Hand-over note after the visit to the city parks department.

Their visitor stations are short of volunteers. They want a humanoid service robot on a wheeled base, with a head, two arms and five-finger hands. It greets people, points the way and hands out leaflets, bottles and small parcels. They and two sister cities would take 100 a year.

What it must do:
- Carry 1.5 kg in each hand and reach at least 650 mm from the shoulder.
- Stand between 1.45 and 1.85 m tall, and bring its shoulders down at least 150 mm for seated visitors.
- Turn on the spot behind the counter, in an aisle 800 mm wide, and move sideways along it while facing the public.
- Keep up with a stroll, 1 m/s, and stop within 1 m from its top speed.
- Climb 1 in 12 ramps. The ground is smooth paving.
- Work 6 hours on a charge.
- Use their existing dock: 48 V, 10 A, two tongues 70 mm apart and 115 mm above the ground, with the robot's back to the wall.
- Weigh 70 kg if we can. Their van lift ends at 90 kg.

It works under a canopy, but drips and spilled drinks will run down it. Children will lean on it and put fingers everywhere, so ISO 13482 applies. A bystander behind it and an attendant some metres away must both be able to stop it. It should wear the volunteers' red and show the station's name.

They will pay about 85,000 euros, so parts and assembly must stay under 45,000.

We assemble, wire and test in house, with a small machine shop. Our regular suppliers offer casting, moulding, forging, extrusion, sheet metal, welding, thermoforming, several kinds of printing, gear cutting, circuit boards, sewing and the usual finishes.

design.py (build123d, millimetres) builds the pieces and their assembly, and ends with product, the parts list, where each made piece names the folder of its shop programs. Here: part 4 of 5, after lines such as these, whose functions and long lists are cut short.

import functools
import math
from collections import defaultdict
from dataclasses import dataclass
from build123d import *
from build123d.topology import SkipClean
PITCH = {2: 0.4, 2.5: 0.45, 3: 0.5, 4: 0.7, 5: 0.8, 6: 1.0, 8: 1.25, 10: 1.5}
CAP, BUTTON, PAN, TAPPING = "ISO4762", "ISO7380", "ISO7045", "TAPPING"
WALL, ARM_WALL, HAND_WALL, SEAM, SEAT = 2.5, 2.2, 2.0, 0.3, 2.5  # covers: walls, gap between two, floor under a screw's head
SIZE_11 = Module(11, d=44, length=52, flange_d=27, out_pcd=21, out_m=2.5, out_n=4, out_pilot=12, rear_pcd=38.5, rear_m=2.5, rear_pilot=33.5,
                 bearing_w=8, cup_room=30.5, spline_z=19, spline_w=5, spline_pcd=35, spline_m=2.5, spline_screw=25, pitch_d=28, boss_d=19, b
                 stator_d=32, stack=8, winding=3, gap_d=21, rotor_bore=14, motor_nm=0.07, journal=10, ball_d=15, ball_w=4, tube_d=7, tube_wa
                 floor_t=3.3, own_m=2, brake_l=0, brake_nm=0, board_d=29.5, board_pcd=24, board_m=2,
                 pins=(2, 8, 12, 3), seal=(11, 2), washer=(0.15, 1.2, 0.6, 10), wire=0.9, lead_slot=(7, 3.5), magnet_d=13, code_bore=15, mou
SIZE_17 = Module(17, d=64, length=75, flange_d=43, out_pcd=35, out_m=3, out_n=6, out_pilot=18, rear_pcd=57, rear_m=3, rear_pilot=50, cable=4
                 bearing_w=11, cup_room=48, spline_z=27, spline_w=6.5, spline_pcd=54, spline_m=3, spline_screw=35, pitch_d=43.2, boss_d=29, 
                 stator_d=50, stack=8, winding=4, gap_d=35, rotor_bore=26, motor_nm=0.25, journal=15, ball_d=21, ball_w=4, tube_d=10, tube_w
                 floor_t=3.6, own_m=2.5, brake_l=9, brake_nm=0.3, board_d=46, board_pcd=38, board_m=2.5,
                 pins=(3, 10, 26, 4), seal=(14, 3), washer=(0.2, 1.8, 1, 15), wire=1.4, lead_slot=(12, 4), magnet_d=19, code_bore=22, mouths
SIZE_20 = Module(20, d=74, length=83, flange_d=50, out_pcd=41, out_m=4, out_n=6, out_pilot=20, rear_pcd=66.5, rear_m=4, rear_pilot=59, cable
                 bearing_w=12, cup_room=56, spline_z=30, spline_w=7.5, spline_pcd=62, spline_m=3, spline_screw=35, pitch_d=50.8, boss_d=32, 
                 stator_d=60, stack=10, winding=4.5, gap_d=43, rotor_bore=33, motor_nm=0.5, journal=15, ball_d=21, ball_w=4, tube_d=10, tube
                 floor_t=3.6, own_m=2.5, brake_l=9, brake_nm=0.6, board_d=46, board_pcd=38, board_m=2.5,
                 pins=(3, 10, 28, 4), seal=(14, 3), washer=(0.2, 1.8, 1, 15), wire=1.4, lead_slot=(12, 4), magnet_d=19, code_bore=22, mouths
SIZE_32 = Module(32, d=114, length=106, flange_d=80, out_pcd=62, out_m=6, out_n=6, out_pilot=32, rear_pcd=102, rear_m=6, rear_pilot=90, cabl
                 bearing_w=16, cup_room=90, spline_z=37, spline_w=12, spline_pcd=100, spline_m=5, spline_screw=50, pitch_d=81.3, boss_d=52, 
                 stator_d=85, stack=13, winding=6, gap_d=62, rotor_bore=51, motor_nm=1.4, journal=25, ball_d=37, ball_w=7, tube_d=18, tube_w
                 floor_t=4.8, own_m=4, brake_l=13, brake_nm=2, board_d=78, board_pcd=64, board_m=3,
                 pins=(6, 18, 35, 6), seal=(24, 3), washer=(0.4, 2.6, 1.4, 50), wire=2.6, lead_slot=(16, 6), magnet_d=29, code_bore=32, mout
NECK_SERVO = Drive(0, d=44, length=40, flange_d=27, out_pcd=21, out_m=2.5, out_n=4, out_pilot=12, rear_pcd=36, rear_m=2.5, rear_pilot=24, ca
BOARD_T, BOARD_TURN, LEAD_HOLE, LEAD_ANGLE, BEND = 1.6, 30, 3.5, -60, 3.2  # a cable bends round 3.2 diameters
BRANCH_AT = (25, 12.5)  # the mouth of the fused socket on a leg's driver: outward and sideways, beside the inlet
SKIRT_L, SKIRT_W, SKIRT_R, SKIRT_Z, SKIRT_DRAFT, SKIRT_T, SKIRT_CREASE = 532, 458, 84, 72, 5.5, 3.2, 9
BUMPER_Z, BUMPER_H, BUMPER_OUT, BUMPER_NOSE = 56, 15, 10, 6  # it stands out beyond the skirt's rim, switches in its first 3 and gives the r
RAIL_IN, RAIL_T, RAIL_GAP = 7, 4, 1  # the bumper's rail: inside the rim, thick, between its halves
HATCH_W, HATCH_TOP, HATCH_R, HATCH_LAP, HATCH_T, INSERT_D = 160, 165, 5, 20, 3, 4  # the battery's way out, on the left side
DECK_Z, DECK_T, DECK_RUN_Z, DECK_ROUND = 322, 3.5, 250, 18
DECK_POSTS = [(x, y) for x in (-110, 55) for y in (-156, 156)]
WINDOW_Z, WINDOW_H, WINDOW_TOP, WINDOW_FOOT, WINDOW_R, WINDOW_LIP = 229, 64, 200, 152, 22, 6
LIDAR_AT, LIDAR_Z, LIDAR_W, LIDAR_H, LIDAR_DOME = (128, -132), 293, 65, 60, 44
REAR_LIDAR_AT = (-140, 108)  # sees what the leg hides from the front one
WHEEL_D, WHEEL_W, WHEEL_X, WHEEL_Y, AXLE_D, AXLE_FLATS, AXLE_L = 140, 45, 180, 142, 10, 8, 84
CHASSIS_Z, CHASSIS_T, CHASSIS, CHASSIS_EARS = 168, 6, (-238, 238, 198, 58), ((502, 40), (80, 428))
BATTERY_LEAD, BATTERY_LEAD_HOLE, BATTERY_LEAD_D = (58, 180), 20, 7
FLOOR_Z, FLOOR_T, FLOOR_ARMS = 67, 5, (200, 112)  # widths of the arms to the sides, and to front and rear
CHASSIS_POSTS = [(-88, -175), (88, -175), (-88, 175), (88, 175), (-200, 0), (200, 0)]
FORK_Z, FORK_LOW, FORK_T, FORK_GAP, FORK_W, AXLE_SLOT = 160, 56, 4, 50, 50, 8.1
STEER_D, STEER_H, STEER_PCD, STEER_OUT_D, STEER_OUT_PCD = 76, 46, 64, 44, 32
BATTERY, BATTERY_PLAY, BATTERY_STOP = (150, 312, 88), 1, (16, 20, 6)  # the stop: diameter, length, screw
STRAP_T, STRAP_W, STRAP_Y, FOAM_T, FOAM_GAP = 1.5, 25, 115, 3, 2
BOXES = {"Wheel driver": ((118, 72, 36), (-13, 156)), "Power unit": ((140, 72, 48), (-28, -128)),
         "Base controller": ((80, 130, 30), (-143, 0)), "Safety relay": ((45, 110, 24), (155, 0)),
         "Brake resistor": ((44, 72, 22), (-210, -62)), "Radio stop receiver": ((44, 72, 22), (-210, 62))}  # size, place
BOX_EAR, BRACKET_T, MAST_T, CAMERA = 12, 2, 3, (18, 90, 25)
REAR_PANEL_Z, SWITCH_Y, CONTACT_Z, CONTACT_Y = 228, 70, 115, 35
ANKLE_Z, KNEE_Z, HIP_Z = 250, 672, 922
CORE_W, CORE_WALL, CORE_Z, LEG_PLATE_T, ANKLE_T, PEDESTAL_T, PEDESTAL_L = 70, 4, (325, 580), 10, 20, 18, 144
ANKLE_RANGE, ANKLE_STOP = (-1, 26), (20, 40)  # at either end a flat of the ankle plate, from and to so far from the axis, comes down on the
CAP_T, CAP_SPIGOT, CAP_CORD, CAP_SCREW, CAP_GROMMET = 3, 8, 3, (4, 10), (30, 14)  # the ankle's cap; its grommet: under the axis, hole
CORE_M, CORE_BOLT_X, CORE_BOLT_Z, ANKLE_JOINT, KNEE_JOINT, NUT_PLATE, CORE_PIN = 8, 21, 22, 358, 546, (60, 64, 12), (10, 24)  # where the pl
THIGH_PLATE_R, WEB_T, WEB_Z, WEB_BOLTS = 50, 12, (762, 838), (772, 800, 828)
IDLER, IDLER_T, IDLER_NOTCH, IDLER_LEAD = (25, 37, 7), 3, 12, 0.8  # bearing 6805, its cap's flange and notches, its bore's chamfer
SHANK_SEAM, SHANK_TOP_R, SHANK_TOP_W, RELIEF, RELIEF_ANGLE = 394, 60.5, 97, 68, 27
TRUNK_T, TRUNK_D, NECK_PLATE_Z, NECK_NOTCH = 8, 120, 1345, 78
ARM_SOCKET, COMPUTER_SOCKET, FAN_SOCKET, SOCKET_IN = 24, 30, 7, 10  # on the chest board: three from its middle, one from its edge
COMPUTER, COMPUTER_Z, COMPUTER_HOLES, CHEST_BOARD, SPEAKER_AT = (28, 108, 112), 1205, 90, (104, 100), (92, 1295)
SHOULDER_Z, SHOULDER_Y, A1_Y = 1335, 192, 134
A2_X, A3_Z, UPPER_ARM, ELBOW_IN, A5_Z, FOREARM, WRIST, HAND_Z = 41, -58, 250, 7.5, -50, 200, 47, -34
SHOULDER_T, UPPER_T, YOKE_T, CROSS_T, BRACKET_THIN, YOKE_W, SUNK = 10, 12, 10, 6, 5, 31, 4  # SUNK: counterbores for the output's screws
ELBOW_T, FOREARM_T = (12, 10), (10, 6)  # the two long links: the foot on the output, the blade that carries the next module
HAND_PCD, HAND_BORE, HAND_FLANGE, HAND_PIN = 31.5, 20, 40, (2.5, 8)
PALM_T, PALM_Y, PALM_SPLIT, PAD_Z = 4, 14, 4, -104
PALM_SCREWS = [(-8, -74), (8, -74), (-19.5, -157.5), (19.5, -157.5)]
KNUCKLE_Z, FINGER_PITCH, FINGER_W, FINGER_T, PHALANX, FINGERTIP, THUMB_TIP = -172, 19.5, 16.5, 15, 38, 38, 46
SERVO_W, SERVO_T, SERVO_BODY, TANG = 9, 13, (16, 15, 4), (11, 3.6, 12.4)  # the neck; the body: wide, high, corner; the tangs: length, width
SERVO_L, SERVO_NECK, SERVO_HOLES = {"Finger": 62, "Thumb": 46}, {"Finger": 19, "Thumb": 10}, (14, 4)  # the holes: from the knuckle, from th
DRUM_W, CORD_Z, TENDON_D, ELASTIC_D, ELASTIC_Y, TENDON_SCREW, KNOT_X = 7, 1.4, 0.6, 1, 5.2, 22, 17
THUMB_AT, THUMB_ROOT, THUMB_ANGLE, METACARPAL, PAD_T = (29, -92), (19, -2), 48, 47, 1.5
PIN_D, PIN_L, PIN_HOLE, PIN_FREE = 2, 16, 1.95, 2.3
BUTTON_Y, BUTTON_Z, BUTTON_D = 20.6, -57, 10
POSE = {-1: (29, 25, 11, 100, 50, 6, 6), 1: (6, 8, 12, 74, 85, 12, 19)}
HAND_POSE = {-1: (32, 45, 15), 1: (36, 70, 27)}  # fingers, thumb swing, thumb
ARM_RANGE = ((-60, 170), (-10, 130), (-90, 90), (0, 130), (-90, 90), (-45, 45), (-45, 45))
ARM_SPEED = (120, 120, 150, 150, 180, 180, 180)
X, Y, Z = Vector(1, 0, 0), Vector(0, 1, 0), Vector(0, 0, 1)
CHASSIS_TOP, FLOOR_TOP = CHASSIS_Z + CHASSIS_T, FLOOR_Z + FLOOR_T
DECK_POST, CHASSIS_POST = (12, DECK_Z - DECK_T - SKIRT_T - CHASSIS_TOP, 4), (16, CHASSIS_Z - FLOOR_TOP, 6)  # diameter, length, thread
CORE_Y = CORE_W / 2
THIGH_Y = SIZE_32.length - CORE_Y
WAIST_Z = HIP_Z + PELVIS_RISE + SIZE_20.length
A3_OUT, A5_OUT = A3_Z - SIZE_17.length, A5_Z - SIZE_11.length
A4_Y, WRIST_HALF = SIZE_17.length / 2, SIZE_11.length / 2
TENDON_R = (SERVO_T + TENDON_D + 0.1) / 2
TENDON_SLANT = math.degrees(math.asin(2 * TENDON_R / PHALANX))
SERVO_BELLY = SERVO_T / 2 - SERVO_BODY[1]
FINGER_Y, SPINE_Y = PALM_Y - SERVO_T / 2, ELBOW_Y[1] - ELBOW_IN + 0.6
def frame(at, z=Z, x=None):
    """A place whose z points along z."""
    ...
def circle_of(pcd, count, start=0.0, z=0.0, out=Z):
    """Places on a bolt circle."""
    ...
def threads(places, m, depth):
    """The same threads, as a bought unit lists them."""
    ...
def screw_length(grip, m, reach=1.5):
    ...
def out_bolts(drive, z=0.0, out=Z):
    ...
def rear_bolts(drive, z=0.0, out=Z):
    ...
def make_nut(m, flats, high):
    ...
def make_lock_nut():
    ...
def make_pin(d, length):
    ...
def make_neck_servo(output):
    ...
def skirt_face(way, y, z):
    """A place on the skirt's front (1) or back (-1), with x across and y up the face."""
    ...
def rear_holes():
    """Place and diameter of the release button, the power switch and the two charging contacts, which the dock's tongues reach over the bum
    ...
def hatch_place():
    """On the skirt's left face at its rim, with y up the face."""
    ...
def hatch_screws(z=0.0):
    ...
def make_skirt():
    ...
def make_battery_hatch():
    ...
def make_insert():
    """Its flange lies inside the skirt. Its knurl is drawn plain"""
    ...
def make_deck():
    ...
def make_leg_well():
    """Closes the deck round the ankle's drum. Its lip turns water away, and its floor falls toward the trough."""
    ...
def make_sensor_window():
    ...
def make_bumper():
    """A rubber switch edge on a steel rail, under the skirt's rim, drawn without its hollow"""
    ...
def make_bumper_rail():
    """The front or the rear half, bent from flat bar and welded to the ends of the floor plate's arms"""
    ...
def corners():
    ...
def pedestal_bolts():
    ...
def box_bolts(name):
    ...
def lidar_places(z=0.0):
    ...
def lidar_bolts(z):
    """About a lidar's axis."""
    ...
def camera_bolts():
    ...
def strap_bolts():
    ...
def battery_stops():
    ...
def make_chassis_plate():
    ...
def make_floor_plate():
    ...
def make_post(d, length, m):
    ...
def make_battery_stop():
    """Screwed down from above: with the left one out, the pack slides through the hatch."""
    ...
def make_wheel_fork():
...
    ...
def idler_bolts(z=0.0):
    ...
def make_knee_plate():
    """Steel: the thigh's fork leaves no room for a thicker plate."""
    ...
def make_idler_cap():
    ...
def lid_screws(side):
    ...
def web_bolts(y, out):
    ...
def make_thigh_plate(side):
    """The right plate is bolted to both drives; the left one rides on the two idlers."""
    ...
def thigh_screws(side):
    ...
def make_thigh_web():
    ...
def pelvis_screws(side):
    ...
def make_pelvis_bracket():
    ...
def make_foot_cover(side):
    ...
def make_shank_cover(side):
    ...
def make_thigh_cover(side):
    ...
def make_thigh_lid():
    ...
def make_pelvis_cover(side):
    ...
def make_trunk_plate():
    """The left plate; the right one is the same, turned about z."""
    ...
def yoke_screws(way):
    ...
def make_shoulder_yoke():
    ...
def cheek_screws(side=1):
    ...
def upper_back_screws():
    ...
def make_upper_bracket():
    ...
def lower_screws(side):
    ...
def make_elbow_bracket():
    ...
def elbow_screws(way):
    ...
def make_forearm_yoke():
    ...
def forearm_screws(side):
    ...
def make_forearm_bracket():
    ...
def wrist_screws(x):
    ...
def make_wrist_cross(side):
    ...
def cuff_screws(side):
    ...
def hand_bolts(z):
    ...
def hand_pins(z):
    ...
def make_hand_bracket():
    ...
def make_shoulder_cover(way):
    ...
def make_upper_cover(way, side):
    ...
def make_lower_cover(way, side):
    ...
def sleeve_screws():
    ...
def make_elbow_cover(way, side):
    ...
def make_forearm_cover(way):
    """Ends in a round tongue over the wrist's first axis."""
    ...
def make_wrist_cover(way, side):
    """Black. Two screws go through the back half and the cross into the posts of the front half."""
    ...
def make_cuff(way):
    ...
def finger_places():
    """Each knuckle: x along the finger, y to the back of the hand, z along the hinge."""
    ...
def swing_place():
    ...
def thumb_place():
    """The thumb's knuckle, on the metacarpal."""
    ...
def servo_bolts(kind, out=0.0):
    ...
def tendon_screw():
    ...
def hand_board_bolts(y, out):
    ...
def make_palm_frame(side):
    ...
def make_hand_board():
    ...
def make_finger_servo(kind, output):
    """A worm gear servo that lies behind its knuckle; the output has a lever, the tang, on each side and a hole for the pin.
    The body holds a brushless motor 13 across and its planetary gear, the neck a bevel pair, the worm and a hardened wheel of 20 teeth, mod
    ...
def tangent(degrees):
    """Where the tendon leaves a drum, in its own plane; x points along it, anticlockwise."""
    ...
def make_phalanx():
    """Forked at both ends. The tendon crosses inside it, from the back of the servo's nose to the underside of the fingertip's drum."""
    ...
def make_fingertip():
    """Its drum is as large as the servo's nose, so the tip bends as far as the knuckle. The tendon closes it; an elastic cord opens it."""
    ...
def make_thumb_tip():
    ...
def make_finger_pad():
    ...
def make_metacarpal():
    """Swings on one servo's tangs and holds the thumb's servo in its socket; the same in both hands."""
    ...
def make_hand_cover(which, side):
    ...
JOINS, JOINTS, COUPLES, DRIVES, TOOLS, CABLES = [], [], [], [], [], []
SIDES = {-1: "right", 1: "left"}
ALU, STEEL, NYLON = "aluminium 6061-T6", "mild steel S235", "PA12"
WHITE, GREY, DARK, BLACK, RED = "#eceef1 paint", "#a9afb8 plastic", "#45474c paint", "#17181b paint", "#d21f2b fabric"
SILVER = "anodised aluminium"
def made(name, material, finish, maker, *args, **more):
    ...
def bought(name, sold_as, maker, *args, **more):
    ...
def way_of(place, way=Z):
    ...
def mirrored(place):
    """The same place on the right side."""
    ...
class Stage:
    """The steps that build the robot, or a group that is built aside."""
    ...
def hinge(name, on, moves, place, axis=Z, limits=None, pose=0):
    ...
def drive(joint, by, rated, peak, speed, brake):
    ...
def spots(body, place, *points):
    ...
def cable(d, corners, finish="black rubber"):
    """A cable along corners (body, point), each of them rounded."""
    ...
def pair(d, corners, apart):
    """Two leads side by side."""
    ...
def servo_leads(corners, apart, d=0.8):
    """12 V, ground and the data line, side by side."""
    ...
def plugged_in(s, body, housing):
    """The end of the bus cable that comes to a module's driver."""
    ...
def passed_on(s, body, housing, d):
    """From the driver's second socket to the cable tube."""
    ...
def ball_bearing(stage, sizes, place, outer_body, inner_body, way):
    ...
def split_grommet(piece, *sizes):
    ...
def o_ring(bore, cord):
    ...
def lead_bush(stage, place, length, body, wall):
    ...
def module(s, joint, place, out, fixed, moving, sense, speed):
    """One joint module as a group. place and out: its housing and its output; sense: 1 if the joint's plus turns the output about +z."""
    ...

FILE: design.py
def neck_servo(stage, joint, place, fixed, moving, way):
    s, sold_as = NECK_SERVO, "servo actuator, hollow, planetary 36 to 1, 48 V 20 W, 3 N m"
    case = bought("Neck servo case", sold_as, make_neck_servo, False, material="aluminium", finish="black aluminium", grams=130, threads=threads(rear_bolts(s, s.length), s.rear_m, 8))
    output = bought("Neck servo output", sold_as, make_neck_servo, True, material="steel", finish="bright steel", grams=30, threads=threads(out_bolts(s, 0, -Z), s.out_m, 7))
    drive(joint, stage.unit([(case, place, fixed), (output, place, moving)], way, 40), s.rated, s.peak, 90, False)


def corner_name(x, y):
    return f"{'front' if x > 0 else 'rear'} {SIDES[1 if y > 0 else -1]}"


def wheel_corner(robot, x, y):
    name = corner_name(x, y)
    place, fork, wheel = Pos(x, y, 0), name + " fork", name + " wheel"
    servo, motor = "servo actuator, hollow, planetary 36 to 1, 48 V 100 W, 12 N m", "hub motor 5.5 inch with tyre and encoder, 48 V 150 W, 6 N m, parking brake 2.5 N m"
    case = bought("Steering servo case", servo, make_steering_servo, False, material="aluminium", finish="black aluminium", grams=480, threads=threads(circle_of(STEER_PCD, 4, 45, CHASSIS_TOP, -Z), 4, 10))
    output = bought("Steering servo output", servo, make_steering_servo, True, material="steel", finish="bright steel", grams=140, threads=threads(circle_of(STEER_OUT_PCD, 4, 45, FORK_Z, -Z), 4, 10))
    drive(name + " steer", robot.unit([(case, place, "base"), (output, place, fork)], Z), 12, 30, 240, False)
    robot.screws(CAP, 4, 12, [place * p for p in circle_of(STEER_PCD, 4, 45, CHASSIS_Z, -Z)], "base")
    robot.put(made("Wheel fork", STEEL, "black paint", make_wheel_fork), place * Rot(0, 0, 90), fork, -Z)
    robot.screws(BUTTON, 4, 12, [place * p for p in circle_of(STEER_OUT_PCD, 4, 45, FORK_Z - FORK_T, -Z)], fork)
    hub, cheek = place * frame((0, 0, WHEEL_D / 2), Y, Z), FORK_GAP / 2 + FORK_T
    ends = [{"male": True, "d": AXLE_D, "pitch": PITCH[AXLE_D], "from": [0, 0, k * FORK_GAP / 2], "to": [0, 0, k * AXLE_L / 2]} for k in (-1, 1)]
    parts = robot.unit([(bought("Hub motor axle", motor, make_hub_axle, material="steel and copper", finish="bright steel", grams=100, threads=ends), hub, fork),
                        (bought("Hub motor wheel", motor, make_hub_wheel, material="aluminium with rubber tyre", finish="black rubber", grams=1900), hub, wheel)], -X)
    for k in (-1, 1):
        robot.put(bought("Axle lock nut", "ISO7040 M10", make_lock_nut), hub * frame((0, 0, k * cheek), Z * k), fork, Z, 15)
    hinge(name + " steer", "base", fork, place, Z, (-100, 100))
    hinge(wheel, fork, wheel, hub)
    drive(wheel, parts, 6, 12, 990, True)
    return [wheel, parts[1]]


def panel_part(stage, body, place, hole, wall, name, sold_as, sizes, finish, grams):
    """A switch or contact, and its nut behind the wall."""
    d, depth = round(hole - 0.25, 2), sizes[2]
    thread = lambda male, z0, z1: [{"male": male, "d": d, "pitch": 1, "from": [0, 0, z0], "to": [0, 0, z1]}]
    stage.put(bought(name, sold_as, make_panel_part, hole, *sizes, material="PA6", finish=finish, grams=grams, threads=thread(True, 0, -12)), place, body, Z, depth + 5)
    stage.put(bought(f"Panel nut {hole:.0f}", f"panel nut M{hole:.0f} x 1", make_nut, d, round(hole + 4), 4, material="brass", finish="nickel", grams=6, threads=thread(False, 0, 4)),
              place * frame((0, 0, -wall), -Z), body, Z, depth)


def base(robot):
    here = Pos()
    chassis = robot.put(made("Chassis plate", STEEL, "black paint", make_chassis_plate), here, "base")
    JOINS.append([robot.put(split_grommet("Battery lead grommet", BATTERY_LEAD_HOLE, CHASSIS_T, BATTERY_LEAD_D), Pos(*BATTERY_LEAD, CHASSIS_Z), "base", Z, 15), chassis, "press"])
    ankle, stand = frame((0, -CORE_Y, ANKLE_Z), Y, Z), Stage("ankle stand")
    stand.put(made("Pedestal", ALU, SILVER, make_pedestal), here, "base")
    stand.take(module(SIZE_32, "ankle", ankle, ankle * Rot(0, 0, 180), "base", "shank", 1, 45), -Y)
    stand.bolt_rear(SIZE_32, ankle, PEDESTAL_T, "base")  # both faces of the rear housing get a liquid gasket, which is left out
    plug, seal = Stage("ankle cap"), (SIZE_32.rear_pilot - 2 * CAP_CORD, CAP_CORD)
    cap = plug.put(made("Ankle cap", NYLON, BLACK, make_ankle_cap), cap_place(), "base")
    JOINS.append([plug.put(o_ring(*seal), cap_place() * Pos(0, 0, -CAP_SPIGOT / 2), "base", -Z, 20), cap, "press"])  # stretched onto the groove's root
    grommet = split_grommet("Cap grommet", CAP_GROMMET[1], CAP_T, SIZE_32.cable)
    JOINS.append([plug.put(grommet, cap_place() * Pos(-CAP_GROMMET[0], 0), "base", Z, 15), cap, "press"])
    stand.take(plug, Y, 40)
    stand.screws(BUTTON, *CAP_SCREW, [cap_place() * p for p in cap_screws(CAP_T)], "base")
    stand.put(made("Ankle plate", ALU, SILVER, make_ankle_plate), here, "shank", -Y)
    stand.bolt_output(SIZE_32, ankle * Rot(0, 0, 180), ANKLE_T, "shank", "Ankle plate")
    stand.take(shank_core(), Y)
    bolt_core(stand, ANKLE_JOINT, -1, ANKLE_T)
    for side in (-1, 1):
        stand.cover(made(f"Foot cover {SIDES[side]}", NYLON, WHITE, make_foot_cover, side), here, "shank", Y * side, foot_screws(side), 3, 6)
    robot.take(stand, Z)
    robot.screws(CAP, 6, 20, [frame((x, y, CHASSIS_Z), -Z) for x, y in pedestal_bolts()], "base")
    hinge("ankle", "base", "shank", ankle, Z, ANKLE_RANGE)

    post = made("Deck post", ALU, "aluminium", make_post, *DECK_POST)
    robot.step([robot.add(post, Pos(x, y, CHASSIS_TOP), "base") for x, y in DECK_POSTS], Z, 20)
    robot.screws(CAP, 4, 12, [frame((x, y, CHASSIS_Z), -Z) for x, y in DECK_POSTS], "base")
    wheels = [wheel_corner(robot, x, y) for x, y in corners()]

    tray = Stage("battery tray")
    floor = tray.put(made("Floor plate", STEEL, "black paint", make_floor_plate), here, "base")
    rails = [tray.put(made("Bumper rail", STEEL, "black paint", make_bumper_rail), Rot(0, 0, turn), "base", X, 280) for turn in (0, 180)]
    sold_as = f"safety switch edge, self-adhesive hollow EPDM profile {BUMPER_H} x {BUMPER_OUT + RAIL_IN}, joined to a ring"
    edge = tray.put(bought("Bumper", sold_as, make_bumper, material="rubber EPDM", finish="#d9dce1 rubber", grams=380), here, "base", -Z, 30)
    JOINS.extend(join for rail in rails for join in ([rail, floor, "weld"], [edge, rail, "glue"]))
    tray.put(bought("Battery", "lithium-ion pack 48 V 30 Ah, 13S6P of 21700 cells, with protection, thermistor, 40 A fuse and plug", make_battery, material="lithium cells", finish="blue plastic", grams=6900), Pos(0, 0, FLOOR_TOP), "base", Z)
    foam = bought("Foam strip", f"self-adhesive EPDM foam tape {STRAP_W} x {FOAM_T}", make_foam_strip, material="foam", finish="black rubber")
    for y in (-STRAP_Y, STRAP_Y):
        padded = Stage(f"{SIDES[y // STRAP_Y]} strap")
        strap = padded.put(made("Battery strap", "steel DC01", "zinc steel", make_battery_strap), Pos(0, y, FLOOR_TOP), "base")
        JOINS.append([padded.put(foam, Pos(0, y, FLOOR_TOP + BATTERY[2] + FOAM_GAP), "base", -Z, 100), strap, "glue"])
        tray.take(padded, Z)
    tray.screws(CAP, 4, 6, [Pos(x, y, FLOOR_TOP + STRAP_T) for x, y in strap_bolts()], "base")
    post = made("Chassis post", ALU, "aluminium", make_post, *CHASSIS_POST)
    tray.step([tray.add(post, Pos(x, y, FLOOR_TOP), "base") for x, y in CHASSIS_POSTS], Z, 20)
    stop = made("Battery stop", ALU, "aluminium", make_battery_stop)
    tray.step([tray.add(stop, Pos(x, y, FLOOR_TOP), "base") for x, y in battery_stops()], Z, 100)
    tray.screws(BUTTON, 6, 16, [frame((x, y, FLOOR_Z), -Z) for x, y in CHASSIS_POSTS], "base")
    tray.screws(CAP, BATTERY_STOP[2], BATTERY_STOP[1] + FLOOR_T, [Pos(x, y, FLOOR_TOP + BATTERY_STOP[1]) for x, y in battery_stops()], "base")
    robot.take(tray, -Z, 180)
    robot.screws(CAP, 6, 16, [Pos(x, y, CHASSIS_TOP) for x, y in CHASSIS_POSTS], "base")

    units = {"Wheel driver": ("servo driver for four hub motors, 48 V, 4 x 10 A peak, monitored stop ramp, four fused servo outputs, CAN", 420),
             "Base controller": ("navigation and motion computer with inertial sensor, Ethernet switch, USB and two CAN ports, 24 V 15 W", 320),
             "Power unit": ("power unit 48 V 1440 W with resettable electronic fuses, precharge, two contactors, brake chopper, 5 A rescue output and auxiliary converters", 800),
             "Safety relay": ("two-channel safety relay with switch edge input and contacts with two delays, 24 V", 160),
             "Brake resistor": ("aluminium-clad brake resistor 4.7 ohm, 1500 J a pulse", 110), "Radio stop receiver": ("receiver for a hand-held radio emergency stop with release key, two channels, 24 V 1 W", 70)}
    for name, (sold_as, grams) in units.items():
        place = Pos(*BOXES[name][1], CHASSIS_TOP)
        robot.put(bought(name, f"{sold_as}, sealed to IP65", make_box, name, material="aluminium", finish="grey aluminium", grams=grams), place, "base", Z, 60)
        robot.screws(CAP, 4, 8, [place * Pos(x, y, 2) for x, y in box_bolts(name)], "base")
    for end, place in zip(("front", "rear"), lidar_places()):
        mast, sold_as = Stage(f"{end} lidar"), "3D lidar 360 degrees, 12 V 7 W, Ethernet, IP67"
        mast.put(made("Lidar bracket", "steel DC01", "zinc steel", make_lidar_bracket), place, "base")
        mast.unit([(bought("Lidar body", sold_as, make_lidar, False, material="aluminium", finish="grey aluminium", grams=225, threads=threads(lidar_feet(0, -Z), 3, 6)), place * Pos(0, 0, LIDAR_Z), "base"),
                   (bought("Lidar dome", sold_as, make_lidar, True, material="PC", finish="#12608f plastic", grams=40), place * Pos(0, 0, LIDAR_Z), "base")], Z)
        mast.screws(BUTTON, 3, 8, [place * p for p in lidar_feet(LIDAR_Z - MAST_T, -Z)], "base")
        robot.take(mast, Z)
        robot.screws(CAP, 4, 8, [place * p for p in lidar_bolts(CHASSIS_TOP + MAST_T)], "base")
    eye, x = Stage("base camera"), camera_line()[1][0]
    eye.put(made("Camera bracket", "steel DC01", "zinc steel", make_camera_bracket), here, "base")
    eye.put(bought("Depth camera", "stereo depth camera, USB, 5 V 3 W", make_camera, CAMERA, 45, 3, material="aluminium", finish="grey aluminium", grams=72,
                   threads=threads([frame((0, y, 0), -X) for y in (-22.5, 22.5)], 3, 7)), Pos(x + BRACKET_T / 2, 0, WINDOW_Z), "base", X)
    eye.screws(BUTTON, 3, 6, camera_back(x - BRACKET_T / 2, -X), "base")
    robot.take(eye, Z)
    robot.screws(CAP, 4, 8, [Pos(x, y, CHASSIS_TOP + BRACKET_T) for x, y in camera_bolts()], "base")

    shell = Stage("skirt")
    skirt = shell.put(made("Skirt", "ABS", "#e9ecf1 plastic", make_skirt), here, "base")
    pane = shell.put(made("Sensor window", "acrylic", "#8b929d plastic", make_sensor_window), skirt_face(1, 0, WINDOW_Z) * Pos(0, 0, -3), "base", Z, 20)
    insert = bought("Insert", "flanged press-in insert M3 for plastics", make_insert, material="brass", finish="brass", threads=threads([Pos(0, 0, -0.1)], 3, SKIRT_T + 0.5))
    inserts = shell.step([shell.add(insert, hatch_place() * p, "base") for p in hatch_screws()], way_of(hatch_place(), -Z), 10)
    JOINS.extend([[pane, skirt, "glue"], *([name, skirt, "press"] for name in inserts)])
    contact = ("Charging contact", "sprung charging contact 10 A in an insulating bush, 16 mm", (24, 4, 12), "brass", 22)
    switches = [(name, f"{kind} push switch 19 mm, lit, 24 V", (22, 2, 32), "stainless steel", 25) for name, kind in (("Release button", "momentary"), ("Power switch", "latching"))]
    for (place, hole), part in zip(rear_holes(), [*switches, contact, contact]):
        panel_part(shell, "base", place, hole, SKIRT_T, *part)
    robot.take(shell, Z, 380)
    robot.put(made("Battery hatch", "ABS", "#e9ecf1 plastic", make_battery_hatch), hatch_place(), "base", Z, 30)
    robot.screws(BUTTON, 3, 8, [hatch_place() * p for p in hatch_screws(HATCH_T)], "base")
    top = Stage("deck")
    deck = top.put(made("Deck", "ABS", GREY, make_deck), here, "base")
    JOINS.append([top.put(made("Leg well", NYLON, BLACK, make_leg_well), here, "base", Z, 50), deck, "glue"])
    robot.take(top, Z, 380)
    robot.screws(BUTTON, 4, 16, [Pos(x, y, DECK_Z) for x, y in DECK_POSTS], "base")
    base_cables()
    return wheels


def socket(name, k=1.5):
    """The floor of one of a cased unit's four sockets, or of its only one."""
    (length, width, high), at = BOXES[name]
    step = (k - 1.5) * (max(length, width) - 2 * BOX_EAR) / 4
    return Vector(at[0] + step * (length > width), at[1] + step * (length < width), CHASSIS_TOP + high - 6)


def base_cables():
    def run(d, start, *points, end=()):
        cable(d, spots("base", Pos(), start, start + Z * (8 + 3.5 * d), *points) + list(end))

    def into(name, k, d, aside=0):
        return socket(name, k) + Y * aside + Z * (8 + 3.5 * d), socket(name, k) + Y * aside

    top, high, gate = CHASSIS_TOP + STEER_H, CHASSIS_TOP + 72, DECK_POSTS[1][1] - 14  # gate: the way past the deck's left posts
    plug = (BATTERY_LEAD[0], BATTERY[1] / 2, FLOOR_TOP + BATTERY[2] / 2)
    run(BATTERY_LEAD_D, socket("Power unit", 3), (60, -100, high), (108, -70, CHASSIS_TOP + 10), (108, 50, CHASSIS_TOP + 10), (108, 130, CHASSIS_TOP + 10), (*BATTERY_LEAD, CHASSIS_TOP + 40), (*BATTERY_LEAD, plug[2]), plug)
    run(5, socket("Power unit", 1) + Y * 3, (-100, -92, high + 14), (-78, 96, high + 4), *into("Wheel driver", 0, 5, -3))
    run(4, socket("Power unit", 1) - Y * 3, (-100, -135, high), (-143, -80, high), *into("Base controller", 0, 4))
    run(4, socket("Power unit", 2) + Y * 3, (40, -96, high + 18), (120, -70, CHASSIS_TOP + 48), *into("Safety relay", 0, 4))
    for k, (x, y) in enumerate(corners()):
        fork, side = f"{corner_name(x, y)} fork", math.copysign(1, y)
        over = [[(60, 96, CHASSIS_TOP + 36), (126, 84, CHASSIS_TOP + 22), (126, -84, CHASSIS_TOP + 22), (150, -92, high - 4)], [(DECK_POSTS[3][0], gate, high - 12)],
                [(-80, 90, high - 20), (-108, -85, high - 14)], [(DECK_POSTS[1][0], gate, high - 12)]][k]
        leg_y = FORK_GAP / 2 + FORK_T + 4
        down = spots(fork, Pos(x, y, 0), (0, 0, FORK_Z - 11), (FORK_W / 2 + 10, 0, FORK_Z - 11), (FORK_W / 2 + 6, -side * leg_y, FORK_Z - 20), (0, -side * (AXLE_L / 2 + 14), WHEEL_D / 2 + 24),
                     (0, -side * (AXLE_L / 2 + 14), WHEEL_D / 2), (0, -side * AXLE_L / 2, WHEEL_D / 2))
        run(4, socket("Wheel driver", (2, 3, 1, 0)[k]) + Y * 3, *over, (x, y, top + 18), end=down)
        cable(3, spots("base", Pos(), socket("Wheel driver", (2, 3, 1, 0)[k]) - X * 4, socket("Wheel driver", (2, 3, 1, 0)[k]) - X * 4 + Z * 30,
                       *(Vector(p) + Z * 6 for p in over), (x - math.copysign(20, x), y - side * 14, top + 16), (x - math.copysign(20, x), y - side * 14, top)))
    behind = lambda place, deep, far=14: spots("base", place, (0, 0, -deep - far), (0, 0, -deep))
    release, switch, *contacts = (place for place, _ in rear_holes())
    run(4, socket("Safety relay", 3), (120, 96, CHASSIS_TOP + 62), (60, 124, high + 20), (-130, gate + 2, high + 20), (-170, 90, high + 10), (-186, 52, high - 22), *into("Radio stop receiver", 1.5, 4, -3))
    run(3, socket("Power unit", 0) - X * 4, (-110, -118, high + 10), (-170, -SWITCH_Y, high), end=behind(release, 32))
    run(4, socket("Power unit", 3) - Y * 4, (-60, -150, high + 16), (-130, -100, high + 8), (-186, -52, high - 22), *into("Brake resistor", 1.5, 4, 3))
    run(3, socket("Safety relay", 2), (200, 50, CHASSIS_TOP + 20), (245, 60, CHASSIS_TOP + 10), (SKIRT_L / 2 - 5.1, 60, BUMPER_Z + BUMPER_H))
    run(3, socket("Power unit", 0) - Y * 4, (-90, -110, high + 24), (-170, 60, high + 4), end=behind(switch, 32))
    for k, place in enumerate(contacts):
        run(3, socket("Power unit", 2) + Vector(6 * k - 3, -4, 0), (-110, -80 - 5 * k, high + 30), (-200, place.position.Y, high - 30), (-246, place.position.Y, CHASSIS_TOP + 12), (-246, place.position.Y, CHASSIS_Z - 14),
            (-226, place.position.Y, CONTACT_Z + 20), end=behind(place, 12, 20))
    run(4, socket("Base controller", 1), (-110, -90, high + 36), (40, -104, high + 40), (LIDAR_AT[0] - 60, LIDAR_AT[1], LIDAR_Z + 10), (LIDAR_AT[0] - LIDAR_W / 2, LIDAR_AT[1], LIDAR_Z + 10))
    x, y = REAR_LIDAR_AT
    run(4, socket("Base controller", 3) + Y * 3, (-88, 74, high + 10), (x + 60, y, high + 26), (x + 60, y, LIDAR_Z + 10), (x + LIDAR_W / 2, y, LIDAR_Z + 10))
    run(3, socket("Base controller", 3) - Y * 3, (-90, 66, high - 2), (-60, 112, high + 12), (100, 104, high - 6), (200, 62, WINDOW_Z), (camera_line()[1][0] + 10, 62, WINDOW_Z), (camera_line()[1][0] + 10, CAMERA[1] / 2, WINDOW_Z))
    run(3, socket("Base controller", 2), (-80, 62, high - 6), (-62, 110, high - 6), *into("Wheel driver", 1, 3, -3))


def shank_core():
    """Each nut plate is slid in at its own end of the lying tube, and pinned there."""
    stage, inner = Stage("shank core"), CORE_Y - CORE_WALL
    core = stage.put(made("Shank core", "aluminium 6063-T6", "aluminium", make_shank_core), Pos(), "shank")
    for middle, side in ((ANKLE_JOINT, -1), (KNEE_JOINT, 1)):
        nut = stage.step([stage.add(made("Nut plate", ALU, "aluminium", make_nut_plate), frame((0, side * inner, middle), Y * -side, X), "shank")], Z * side, 80)[0]
        stage.dowels(*CORE_PIN, core_pins(middle, side * (inner - NUT_PLATE[2]), Y * side), "shank", core, nut)
    return stage


def bolt_core(stage, middle, side, thick):
    stage.screws(CAP, CORE_M, screw_length(thick + CORE_WALL, CORE_M, 1.25), core_bolts(middle, side * (CORE_Y + thick), Y * side), "shank")


def idler(stage, z, body):
    """A leg drive's rear screws, then the cap with its bearing. The cap comes off alone, to give way to the driver and its plugs."""
    stage.bolt_rear(SIZE_32, frame((0, -THIGH_Y, z), Y, Z), LEG_PLATE_T, body)
    cap = stage.put(made("Idler cap", ALU, SILVER, make_idler_cap), idler_place(z), body, Z, 40)
    stage.screws(BUTTON, 4, 10, [idler_place(z) * p for p in idler_bolts(IDLER_T)], body)
    JOINS.append([ball_bearing(stage, IDLER, frame((0, THIGH_Y, z), Y, Z), "thigh", body, Z)[1], cap, "press"])

def leg_and_waist(robot):
    here, s = Pos(), SIZE_32
    knee, hip, waist = frame((0, -THIGH_Y, KNEE_Z), Y, Z), frame((0, -THIGH_Y, HIP_Z), Y, -Z), frame((0, 0, WAIST_Z), -Z, X)
    robot.put(made("Knee plate", STEEL, "zinc steel", make_knee_plate), here, "shank", Y)
    bolt_core(robot, KNEE_JOINT, 1, LEG_PLATE_T)
    robot.take(module(s, "knee", knee, knee * Rot(0, 0, 180), "shank", "thigh", -1, 45), -Y)
    idler(robot, KNEE_Z, "shank")
    for side in (-1, 1):
        robot.cover(made(f"Shank cover {SIDES[side]}", NYLON, WHITE, make_shank_cover, side), here, "shank", Y * side, shank_screws(side), 3, 6)
    robot.put(made("Thigh plate right", ALU, SILVER, make_thigh_plate, -1), here, "thigh", -Y)
    robot.bolt_output(s, knee * Rot(0, 0, 180), LEG_PLATE_T, "thigh", "Thigh plate right")
    robot.put(made("Thigh web", ALU, SILVER, make_thigh_web), here, "thigh", X)
    robot.screws(BUTTON, 6, 20, web_bolts(-THIGH_Y - LEG_PLATE_T, -Y), "thigh")

    pelvis = Stage("pelvis")
    pelvis.put(made("Pelvis bracket", ALU, SILVER, make_pelvis_bracket), here, "pelvis")
    pelvis.take(module(SIZE_20, "waist", waist, waist, "pelvis", "trunk", -1, 120), Z)
    pelvis.bolt_rear(SIZE_20, waist, LEG_PLATE_T, "pelvis")
    pelvis.take(module(s, "hip", hip, hip * Rot(0, 0, 180), "pelvis", "thigh", -1, 45), -Y)
    idler(pelvis, HIP_Z, "pelvis")
    for side, name in ((1, "front"), (-1, "back")):
        pelvis.cover(made(f"Pelvis cover {name}", NYLON, WHITE, make_pelvis_cover, side), here, "pelvis", X * side, pelvis_screws(side), 3, 8)
    robot.take(pelvis, Y, 200)
    robot.bolt_output(s, hip * Rot(0, 0, 180), LEG_PLATE_T, "thigh", "Thigh plate right")
    robot.put(made("Thigh plate left", ALU, SILVER, make_thigh_plate, 1), here, "thigh", Y)
    robot.screws(BUTTON, 6, 20, web_bolts(THIGH_Y + LEG_PLATE_T, Y), "thigh")
    for side, name in ((1, "front"), (-1, "back")):
        robot.cover(made(f"Thigh cover {name}", NYLON, WHITE, make_thigh_cover, side), here, "thigh", X * side, thigh_screws(side), 3, 8)
        if side > 0:  # it follows the shank's slanted step
            robot.steps[-2] = {"put": robot.steps[-2]["put"], "path": [[14, 0, 0], list(way_of(Rot(0, -RELIEF_ANGLE, 0), X * 70))]}
    for turn in (0, 180):
        robot.cover(made("Thigh lid", NYLON, WHITE, make_thigh_lid), Rot(0, 0, turn), "thigh", Y, lid_screws(1), 3, 8)
    hinge("knee", "shank", "thigh", knee, -Z, (0, 90))
    hinge("hip", "thigh", "pelvis", hip, Z, (-10, 60))
    hinge("waist", "pelvis", "trunk", waist, -Z, (-90, 90))

    d, at, x = s.cable, lambda body, *points: spots(body, here, *points), -TRUNK_D / 2 - BOARD_T - 3.2
    ankle, out, power, inlet = frame((0, -CORE_Y, ANKLE_Z), Y, Z), -THIGH_Y - 10, socket("Power unit", 0), CAP_GROMMET[0]
    cable(d, at("base", power, power + Z * 30, (-72, -70, ANKLE_Z - 5), (-70, 10, CHASSIS_TOP + 16), (-70, 108, CHASSIS_TOP + 16), (0, 115, ANKLE_Z - inlet))
          + spots("base", ankle, (-inlet, 0, s.board_z + BOARD_T)))  # it rises to the cap, so drips run away from it
    cable(d, passed_on(s, "base", ankle, d) + at("shank", (0, -58, ANKLE_Z - 3), (0, -58, ANKLE_Z + 66), (0, 0, ANKLE_Z + 66), (0, 0, CORE_Z[1] - 15), (0, CORE_Y + 5.5, CORE_Z[1] + 26)) + plugged_in(s, "shank", knee))
    climb = [(0, out, KNEE_Z - 3), (0, out, KNEE_Z + 58), (11, 6 - THIGH_Y, WEB_Z[0] - 2), (11, 6 - THIGH_Y, WEB_Z[1] + 2), (0, out, HIP_Z - 56), (0, out, HIP_Z + 3)]
    cable(d, passed_on(s, "shank", knee, d) + at("thigh", *climb) + passed_on(s, "pelvis", hip, d)[::-1])
    first, over = plugged_in(s, "pelvis", hip)[0][1], HIP_Z + 66.5
    rise, aside = HIP_Z + BRANCH_AT[0], BRANCH_AT[1]
    cable(3, at("pelvis", (aside, first.Y, rise), (aside, first.Y, rise + 4.5), (3.2, first.Y, rise + 14.5), (3.2, first.Y, over - 2), (3.2, 26, over - 2), (10, 10, over), (13, 8, WAIST_Z - SIZE_20.board_z - BOARD_T)))
    cable(d, at("pelvis", first - X * 1.6, (-1.6, first.Y + 1.6, over), (0, 0, over)) + at("trunk", (0, 0, WAIST_Z + 36), (x, 0, WAIST_Z + 40), (x, 0, COMPUTER_Z - CHEST_BOARD[1] / 2 + 10)))
    return waist


def finger_servo(stage, kind, joint, place, out, fixed, moving, way=None):
    watts, grams = {"Finger": (12, 35), "Thumb": (9, 28)}[kind]
    sold_as = f"brushless worm gear bus servo, self-locking, 1000 to 1, 12 V {watts} W, 0.8 N m, with position sensor, three leads"
    case = bought(f"{kind} servo case", sold_as, make_finger_servo, kind, False, material="aluminium", finish="black aluminium", grams=grams, threads=threads(servo_bolts(kind), 2, 5))
    output = bought(f"{kind} servo output", sold_as, make_finger_servo, kind, True, material="steel", finish="bright steel", grams=3)
    drive(joint, stage.unit([(case, place, fixed), (output, out, moving)], way, 60), 0.8, 1.2, 260, True)


def pin(stage, place, body, tight_in):
    """The knurl bites into the cheek that the pin enters by; it is drawn plain"""
    piece = bought("Knurled pin", f"knurled pin {PIN_D} x {PIN_L}, knurl 2.3 at one end", make_pin, PIN_D, PIN_L, material="stainless steel", finish="stainless steel")
    JOINS.append([stage.put(piece, place * Pos(0, 0, -PIN_L / 2), body, Z, 18), tight_in, "press"])


def wound(start, end, count):
    """The corners of a tendon that lies round a drum between two angles."""
    step = (end - start) / count
    return [(tangent(start + k * step) * Pos(TENDON_R * math.tan(math.radians(step / 2)), 0, 0)).position for k in range(count)]


def finger_cords(bodies, root, first, second, bend):
    """The tendon is set and clamped under its screw on the palm frame. The elastic is knotted in at a third more than its free length."""
    palm, phalanx, tip = bodies
    y, aside = SERVO_T / 2 + PALM_T + 0.35, -2.5  # on the frame, past the servo's screw
    cable(TENDON_D, spots(palm, root, (1.5 - TENDON_SCREW, y, -1.8), (-SERVO_HOLES[0], y, aside), (-9.6, y, aside), *wound(90 - TENDON_SLANT, 90 - TENDON_SLANT - bend, 1))
          + spots(phalanx, first, (PHALANX / 2, 0, -CORD_Z)) + spots(tip, second, *wound(bend - 90 - TENDON_SLANT, -TENDON_SLANT, 2)) + spots(tip, second * tangent(-TENDON_SLANT), (7, 0, 0)), "stainless steel")
    over = ELASTIC_Y * math.tan(math.radians(bend / 2))
    cable(ELASTIC_D, spots(phalanx, first, (FINGER_T / 2 + 2, ELASTIC_Y, CORD_Z), (PHALANX + over, ELASTIC_Y, CORD_Z)) + spots(tip, second, (0.4, ELASTIC_Y, CORD_Z), (KNOT_X, 0, CORD_Z)))


def pad(stage, place, x, body, on):
    name = stage.put(made("Finger pad", "rubber", "#3a3b3f rubber", make_finger_pad), place * frame((x, -FINGER_T / 2, 0), -Y), body, Z, 4)
    JOINS.append([name, on, "glue"])


def hand(side, link):
    """link: the hand's place, as on the left side."""
    name, at = SIDES[side], (lambda p: p) if side > 0 else mirrored
    turn = lambda p: at(p) * Rot(180 * (side < 0), 0, 0)  # for pieces that are the same on both sides of their z = 0
    palm, here, (bend, swing, thumb_bend) = f"{name} hand", at(link), HAND_POSE[side]
    group, on_palm = Stage(palm), lambda *points: [(palm, at(link * Pos(p)).position) for p in points]
    plate = group.put(made(f"Palm frame {name}", ALU, SILVER, make_palm_frame, side), here, palm)
    group.dowels(*HAND_PIN, [here * p for p in hand_pins(HAND_Z - PALM_T)], palm, plate)
    lead_bush(group, at(link * frame((0, PALM_Y + PALM_T, BUTTON_Z), Y)), PALM_T, palm, plate)
    group.put(bought("Hand controller", "controller for six bus servos with 12 V 5 A converter, 48 V in, CAN", make_hand_board, material="FR4", finish="green plastic", grams=9), here * Rot(0, 0, 180 * (side < 0)), palm, -Y, 30)
    group.screws(PAN, 2, 8, [at(link * p) for p in hand_board_bolts(PALM_Y - 4.6, -Y)], palm)
    for finger, knuckle in zip(("index", "middle", "ring", "little"), finger_places()):
        root, joint = link * knuckle, f"{name} {finger}"
        first = root * Rot(0, 0, -bend)
        second = first * Pos(PHALANX, 0, 0) * Rot(0, 0, -bend)
        stage = Stage(joint)
        finger_servo(stage, "Finger", joint, turn(root), turn(first), palm, joint)
        phalanx = stage.put(made("Phalanx", NYLON, WHITE, make_phalanx), turn(first), joint, X, 20)
        pin(stage, turn(first), joint, phalanx)
        tip = stage.put(made("Fingertip", NYLON, WHITE, make_fingertip), turn(second), joint + " tip", X, 20)
        pin(stage, turn(second), joint, phalanx)
        pad(stage, turn(first), PHALANX / 2, joint, phalanx)
        pad(stage, turn(second), FINGERTIP - 15, joint + " tip", tip)
        group.take(stage, way_of(here, Y * -side), 60)
        group.screws(PAN, 2, 8, [turn(root) * p for p in servo_bolts("Finger", PALM_T)], palm)
        group.screws(PAN, 2, 3, [turn(root) * tendon_screw()], palm)
        hinge(joint, palm, joint, turn(root), -Z, (0, 90), bend)
        hinge(joint + " tip", joint, joint + " tip", turn(second), -Z, (0, 90), bend)
        COUPLES.append({"follows": joint + " tip", "drive": joint, "ratio": 1, "cable": True})
        finger_cords((palm, joint, joint + " tip"), turn(root), turn(first), turn(second), bend)
        x = knuckle.position.X
        lane, end = math.copysign(14 if abs(x) > FINGER_PITCH else 1.6, x), x - math.copysign(5, x)  # the leads pass outside the heel's two bosses, or between them
        servo_leads(on_palm((x / 4, FINGER_Y, -61), (x / 4, FINGER_Y, -63), (lane, FINGER_Y - 3, -69), (lane, -3, -80), (lane, -3, -101.5), (end, 3, -107), (end, 3, KNUCKLE_Z + SERVO_L["Finger"])), way_of(here, X))
    group.put(made(f"Palm cover {name}", NYLON, DARK, make_hand_cover, "palm", side), here, palm, Y * -side, 40)

    root, stage, carrier, joint = link * swing_place(), Stage(f"{name} thumb"), f"{name} thumb swing", f"{name} thumb"
    swung = root * Rot(0, 0, -swing)
    knuckle = swung * thumb_place()
    last = knuckle * Rot(0, 0, -thumb_bend)
    bone = stage.put(made("Metacarpal", NYLON, DARK, make_metacarpal), at(swung), carrier)
    finger_servo(stage, "Thumb", joint, turn(knuckle), turn(last), carrier, joint, X)
    stage.screws(PAN, 2, 6, [turn(knuckle) * p for p in servo_bolts("Thumb", HAND_WALL)], carrier)
    tip = stage.put(made("Thumb tip", NYLON, DARK, make_thumb_tip), turn(last), joint, X, 20)
    pin(stage, turn(last), joint, tip)
    pad(stage, turn(last), THUMB_TIP - 15, joint, tip)
    finger_servo(stage, "Thumb", carrier, turn(root), turn(swung), palm, carrier, way_of(Rot(0, 0, -swing), -X))
    pin(stage, at(swung), carrier, bone)
    group.take(stage, way_of(here, Y * -side), 60)
    group.screws(PAN, 2, 8, [turn(root) * p for p in servo_bolts("Thumb", PALM_T)], palm)
    end = -SERVO_L["Thumb"]
    servo_leads(on_palm((-10, FINGER_Y, -58), (-17, FINGER_Y, -62), (-24, FINGER_Y, THUMB_AT[1]), (THUMB_AT[0] + end, FINGER_Y, THUMB_AT[1])), way_of(here, Y))
    servo_leads(on_palm((10, FINGER_Y, -58), (17, FINGER_Y - 2, -62), (17, -3.5, -80), (17, -3.5, -106))
                + spots(carrier, turn(knuckle), (end + 4, SERVO_BELLY - 6, 0), (end + 4, SERVO_BELLY, 0)), way_of(here, Y))
    pair(0.8, on_palm((0, PALM_Y - 3, BUTTON_Z), (0, BUTTON_Y, BUTTON_Z)), way_of(here, X))
    hinge(carrier, palm, carrier, turn(root), -Z, (0, 90), swing)
    hinge(joint, carrier, joint, turn(knuckle), -Z, (0, 90), thumb_bend)

    group.put(made("Hand bracket", ALU, SILVER, make_hand_bracket), here, palm, Z, 30)
    group.screws(BUTTON, 3, 8, [here * p for p in hand_bolts(HAND_Z + BRACKET_THIN)], palm)
    back = group.put(made(f"Hand back {name}", NYLON, WHITE, make_hand_cover, "back", side), here, palm, Y * side, 40)
    group.put(made(f"Hand heel {name}", NYLON, WHITE, make_hand_cover, "heel", side), here, palm, Y * -side, 40)
    group.screws(TAPPING, 2.2, 9.5, [at(link * frame((x, PALM_Y - SEAT, z), -Y)) for x, z in PALM_SCREWS], palm)
    button = group.put(bought("Hand button", "sealed push button 10 mm, lit", make_pin, BUTTON_D, 5, material="PC", finish="black plastic", grams=1), at(link * frame((0, BUTTON_Y, BUTTON_Z), Y)), palm, Z, 10)
    JOINS.append([button, back, "glue"])
    TOOLS.append({"on": f"Palm frame {name}-1", "at": list(at(link * Pos(0, -25, -135)).position), "payload_kg": 1.5})
    return group


def arm(side):
    """One arm with its trunk plate, as a group."""
    name, at, a = SIDES[side], (lambda p: p) if side > 0 else mirrored, POSE[side]
    about_x, about_z = (lambda p: at(p) * Rot(180 * (side < 0), 0, 0)), (lambda p: at(p) * Rot(0, 0, 180 * (side < 0)))  # for pieces that serve both sides
    steps = [Rot(0, -a[0], 0), Rot(a[1], 0, 0), Rot(0, 0, a[2]), Pos(0, -ELBOW_IN, -UPPER_ARM) * Rot(0, -a[3], 0), Rot(0, 0, a[4]),
             Pos(0, 0, -FOREARM) * Rot(0, -a[5], 0), Pos(0, 0, -WRIST) * Rot(-a[6], 0, 0)]
    links = [Pos(0, SHOULDER_Y, SHOULDER_Z)]
    for step in steps:
        links.append(links[-1] * step)
    bodies = ["trunk", *(f"{name} {link}" for link in ("shoulder", "upper arm", "elbow link", "forearm", "wrist link", "wrist", "hand"))]
    joints = [f"{name} {joint}" for joint in ("shoulder pitch", "shoulder roll", "arm twist", "elbow", "forearm twist", "wrist yaw", "wrist pitch")]
    # For each axis: its module, the output face and the way to the rear in the moving link, the joint's axis, and the x of its housing and of its output, which point away from the cables
    rows = [(SIZE_20, (0, A1_Y - SHOULDER_Y, 0), -Y, -Y, Z, X), (SIZE_20, (A2_X, 0, 0), -X, X, Y, Z), (SIZE_17, (0, 0, A3_OUT), Z, Z, -X, -Y),
            (SIZE_17, (0, -A4_Y, 0), Y, -Y, -Z, Z), (SIZE_11, (0, 0, A5_OUT), Z, Z, Y, -Y), (SIZE_11, (0, -WRIST_HALF, 0), Y, -Y, -Z, Z), (SIZE_11, (WRIST_HALF, 0, 0), -X, -X, -Z, Z)]
    housings, outputs, groups = [], [], []
    for k, (s, face, rear, axis, housing_x, out_x) in enumerate(rows):
        rest = links[k] * Pos(steps[k].position)
        housings.append(at(rest * frame(face, rear, housing_x)))
        outputs.append(at(links[k + 1] * frame(face, rear, out_x)))
        sense = round(axis.dot(rear)) * side
        groups.append(module(s, joints[k], housings[k], outputs[k], bodies[k], bodies[k + 1], sense, ARM_SPEED[k]))
        hinge(joints[k], bodies[k], bodies[k + 1], housings[k], Z * sense, ARM_RANGE[k], a[k])
    sizes, inward = [row[0] for row in rows], lambda k: way_of(housings[k], -Z)

    fore = Stage(f"{name} forearm")
    fore.put(made("Forearm yoke", ALU, SILVER, make_forearm_yoke), about_z(links[4]), bodies[4])
    fore.take(groups[4], inward(4))
    fore.bolt_rear(sizes[4], housings[4], YOKE_T, bodies[4])
    fore.take(groups[3], way_of(housings[3]))
    fore.bolt_output(sizes[3], outputs[3], YOKE_T, bodies[4], "Forearm yoke", SUNK)
    for way, which in ((1, "front"), (-1, "back")):
        fore.put(made(f"Elbow cover {which} {name}", NYLON, WHITE, make_elbow_cover, way, side), at(links[4]), bodies[4], X * way, 60)
        fore.screws(BUTTON, 2.5, 8, [at(links[4] * p * Pos(0, 0, SEAT)) for p in elbow_screws(way)], bodies[4])
    fore.screws(TAPPING, 2.2, 9.5, [at(links[4] * p * Pos(0, 0, SEAT)) for p in sleeve_screws()], bodies[4])
    fore.put(made("Forearm bracket", ALU, SILVER, make_forearm_bracket), about_z(links[5]), bodies[5], -Z, 30)
    fore.bolt_output(sizes[4], outputs[4], FOREARM_T[0], bodies[5], "Forearm bracket")
    fore.take(groups[5], inward(5))
    fore.bolt_rear(sizes[5], housings[5], FOREARM_T[1], bodies[5])
    fore.put(made(f"Wrist cross {name}", ALU, "black anodised aluminium", make_wrist_cross, side), at(links[6]), bodies[6], Y * -side, 70)
    fore.bolt_output(sizes[5], outputs[5], CROSS_T, bodies[6], f"Wrist cross {name}")
    fore.take(groups[6], inward(6))
    fore.bolt_rear(sizes[6], housings[6], CROSS_T, bodies[6])
    for way, which in ((1, "front"), (-1, "back")):
        fore.put(made(f"Wrist cover {which} {name}", NYLON, BLACK, make_wrist_cover, way, side), at(links[6]), bodies[6], X * way, 60)
    fore.screws(TAPPING, 2.2, 13, [at(links[6] * p * Pos(0, 0, SEAT)) for p in wrist_screws(-WRIST_HALF - CROSS_T)], bodies[6])
    fore.take(hand(side, links[7]), inward(6), 80)
    fore.bolt_output(sizes[6], outputs[6], BRACKET_THIN, bodies[7], "Hand bracket")
    for way, which in ((1, "A"), (-1, "B")):
        fore.cover(made(f"Cuff {which}", NYLON, WHITE, make_cuff, way), at(links[7]), bodies[7], Y * way, cuff_screws(way), 2.5, 6, 40)
    for way, which in ((1, "outer"), (-1, "inner")):
        fore.cover(made(f"Forearm cover {which}", NYLON, WHITE, make_forearm_cover, way), about_z(links[5]), bodies[5], Y * way, forearm_screws(way), 2.5, 6, 70)

    upper = Stage(f"{name} upper arm")
    upper.put(made("Upper arm bracket", ALU, SILVER, make_upper_bracket), at(links[2]), bodies[2])
    upper.take(groups[2], inward(2))
    upper.bolt_rear(sizes[2], housings[2], UPPER_T, bodies[2])
    upper.put(made("Elbow bracket", ALU, SILVER, make_elbow_bracket), about_z(links[3]), bodies[3], -Z, 30)
    upper.bolt_output(sizes[2], outputs[2], ELBOW_T[0], bodies[3], "Elbow bracket")
    upper.take(fore, inward(3))
    upper.bolt_rear(sizes[3], housings[3], ELBOW_T[1], bodies[3])
    for way, which in ((1, "outer"), (-1, "inner")):
        upper.put(made(f"Arm cover {which} {name}", NYLON, WHITE, make_lower_cover, way, side), at(links[3]), bodies[3], Y * way * side, 90)
        upper.screws(BUTTON, 2.5, 8, [at(links[3] * p * Pos(0, 0, SEAT)) for p in lower_screws(way)], bodies[3])
    upper.put(made(f"Shoulder cheek back {name}", NYLON, WHITE, make_upper_cover, -1, side), at(links[2]), bodies[2], -X, 60)
    upper.screws(BUTTON, 2.5, 8, [at(links[2] * p * Pos(0, 0, SEAT)) for p in upper_back_screws()], bodies[2])

    whole = Stage(f"{name} arm")
    whole.put(made("Trunk plate", ALU, SILVER, make_trunk_plate), Rot(0, 0, 180 * (side < 0)), "trunk")
    whole.take(groups[0], inward(0))
    whole.bolt_rear(sizes[0], housings[0], TRUNK_T, "trunk")
    whole.put(made("Shoulder yoke", ALU, SILVER, make_shoulder_yoke), about_x(links[1]), bodies[1], Y, 30)
    whole.bolt_output(sizes[0], outputs[0], SHOULDER_T, bodies[1], "Shoulder yoke")
    whole.take(groups[1], inward(1))
    whole.bolt_rear(sizes[1], housings[1], SHOULDER_T, bodies[1])
    for way, which in ((1, "A"), (-1, "B")):
        whole.cover(made(f"Shoulder cover {which}", NYLON, WHITE, make_shoulder_cover, way), about_x(links[1]), bodies[1], Z * way, yoke_screws(way), travel=60)
    whole.take(upper, inward(1))
    whole.bolt_output(sizes[1], outputs[1], UPPER_T, bodies[2], "Upper arm bracket", SUNK)
    whole.put(made(f"Shoulder cheek front {name}", NYLON, WHITE, make_upper_cover, 1, side), at(links[2]), bodies[2], X, 60)
    whole.screws(BUTTON, 2.5, 8, [at(links[2] * p * Pos(0, 0, SEAT)) for p in cheek_screws()], bodies[2])

    # The bus runs from driver to driver: through each cable tube, along the bracket's keyhole, to the next rear face
    ways = [[(1.5, -43, 0), (-48, -43, 0), (-47, -24, 0)],
            [(A2_X + 8.5, 0, 1.5), (A2_X + 8.5, 0, -41.5), (24, 0, -41.5)],
            [(0, 0, 56 - UPPER_ARM), (0, 12, 39.5 - UPPER_ARM), (0, 36.5, 39.5 - UPPER_ARM)],
            [(0, -A4_Y - 5.5, 2), (0, -A4_Y - 5.5, -36), (0, -16.5, -36)],
            [(0, 0, 28 - FOREARM), (0, WRIST_HALF + 3.8, 28 - FOREARM)],
            [(0, -WRIST_HALF - 3.8, 1.5), (0, -WRIST_HALF - 4.6, -23.8), (-5, -6, -23.6), (-20, 0, -23.6), (-WRIST_HALF - 6.8, 0, -22.5)],
            [(WRIST_HALF + 4.5, 0, 1.5), (WRIST_HALF + 4.5, 0, -27), (4, 0, -27), (6, FINGER_Y - 1, -42), (6, FINGER_Y, -50)]]
    for k, points in enumerate(ways):
        d, end = (sizes[k + 1].cable, plugged_in(sizes[k + 1], bodies[k + 1], housings[k + 1])) if k < 6 else (sizes[k].cable, [])
        cable(d, passed_on(sizes[k], bodies[k], housings[k], d) + [(bodies[k + 1], at(links[k + 1] * Pos(p)).position) for p in points] + end)
    x, top, inlet = -TRUNK_D / 2 - BOARD_T - 2.2, COMPUTER_Z + CHEST_BOARD[1] / 2, SIZE_20.mouths[0] + SIZE_20.cable / 2
    cable(4, spots("trunk", Pos(), (x, side * ARM_SOCKET, top - 8), (x, side * ARM_SOCKET, top + 22), (-30, side * 22, SHOULDER_Z - 22))
          + spots("trunk", housings[0], (-inlet, 0, SIZE_20.length + 22), (-inlet, 0, SIZE_20.board_z + BOARD_T)))
    return whole
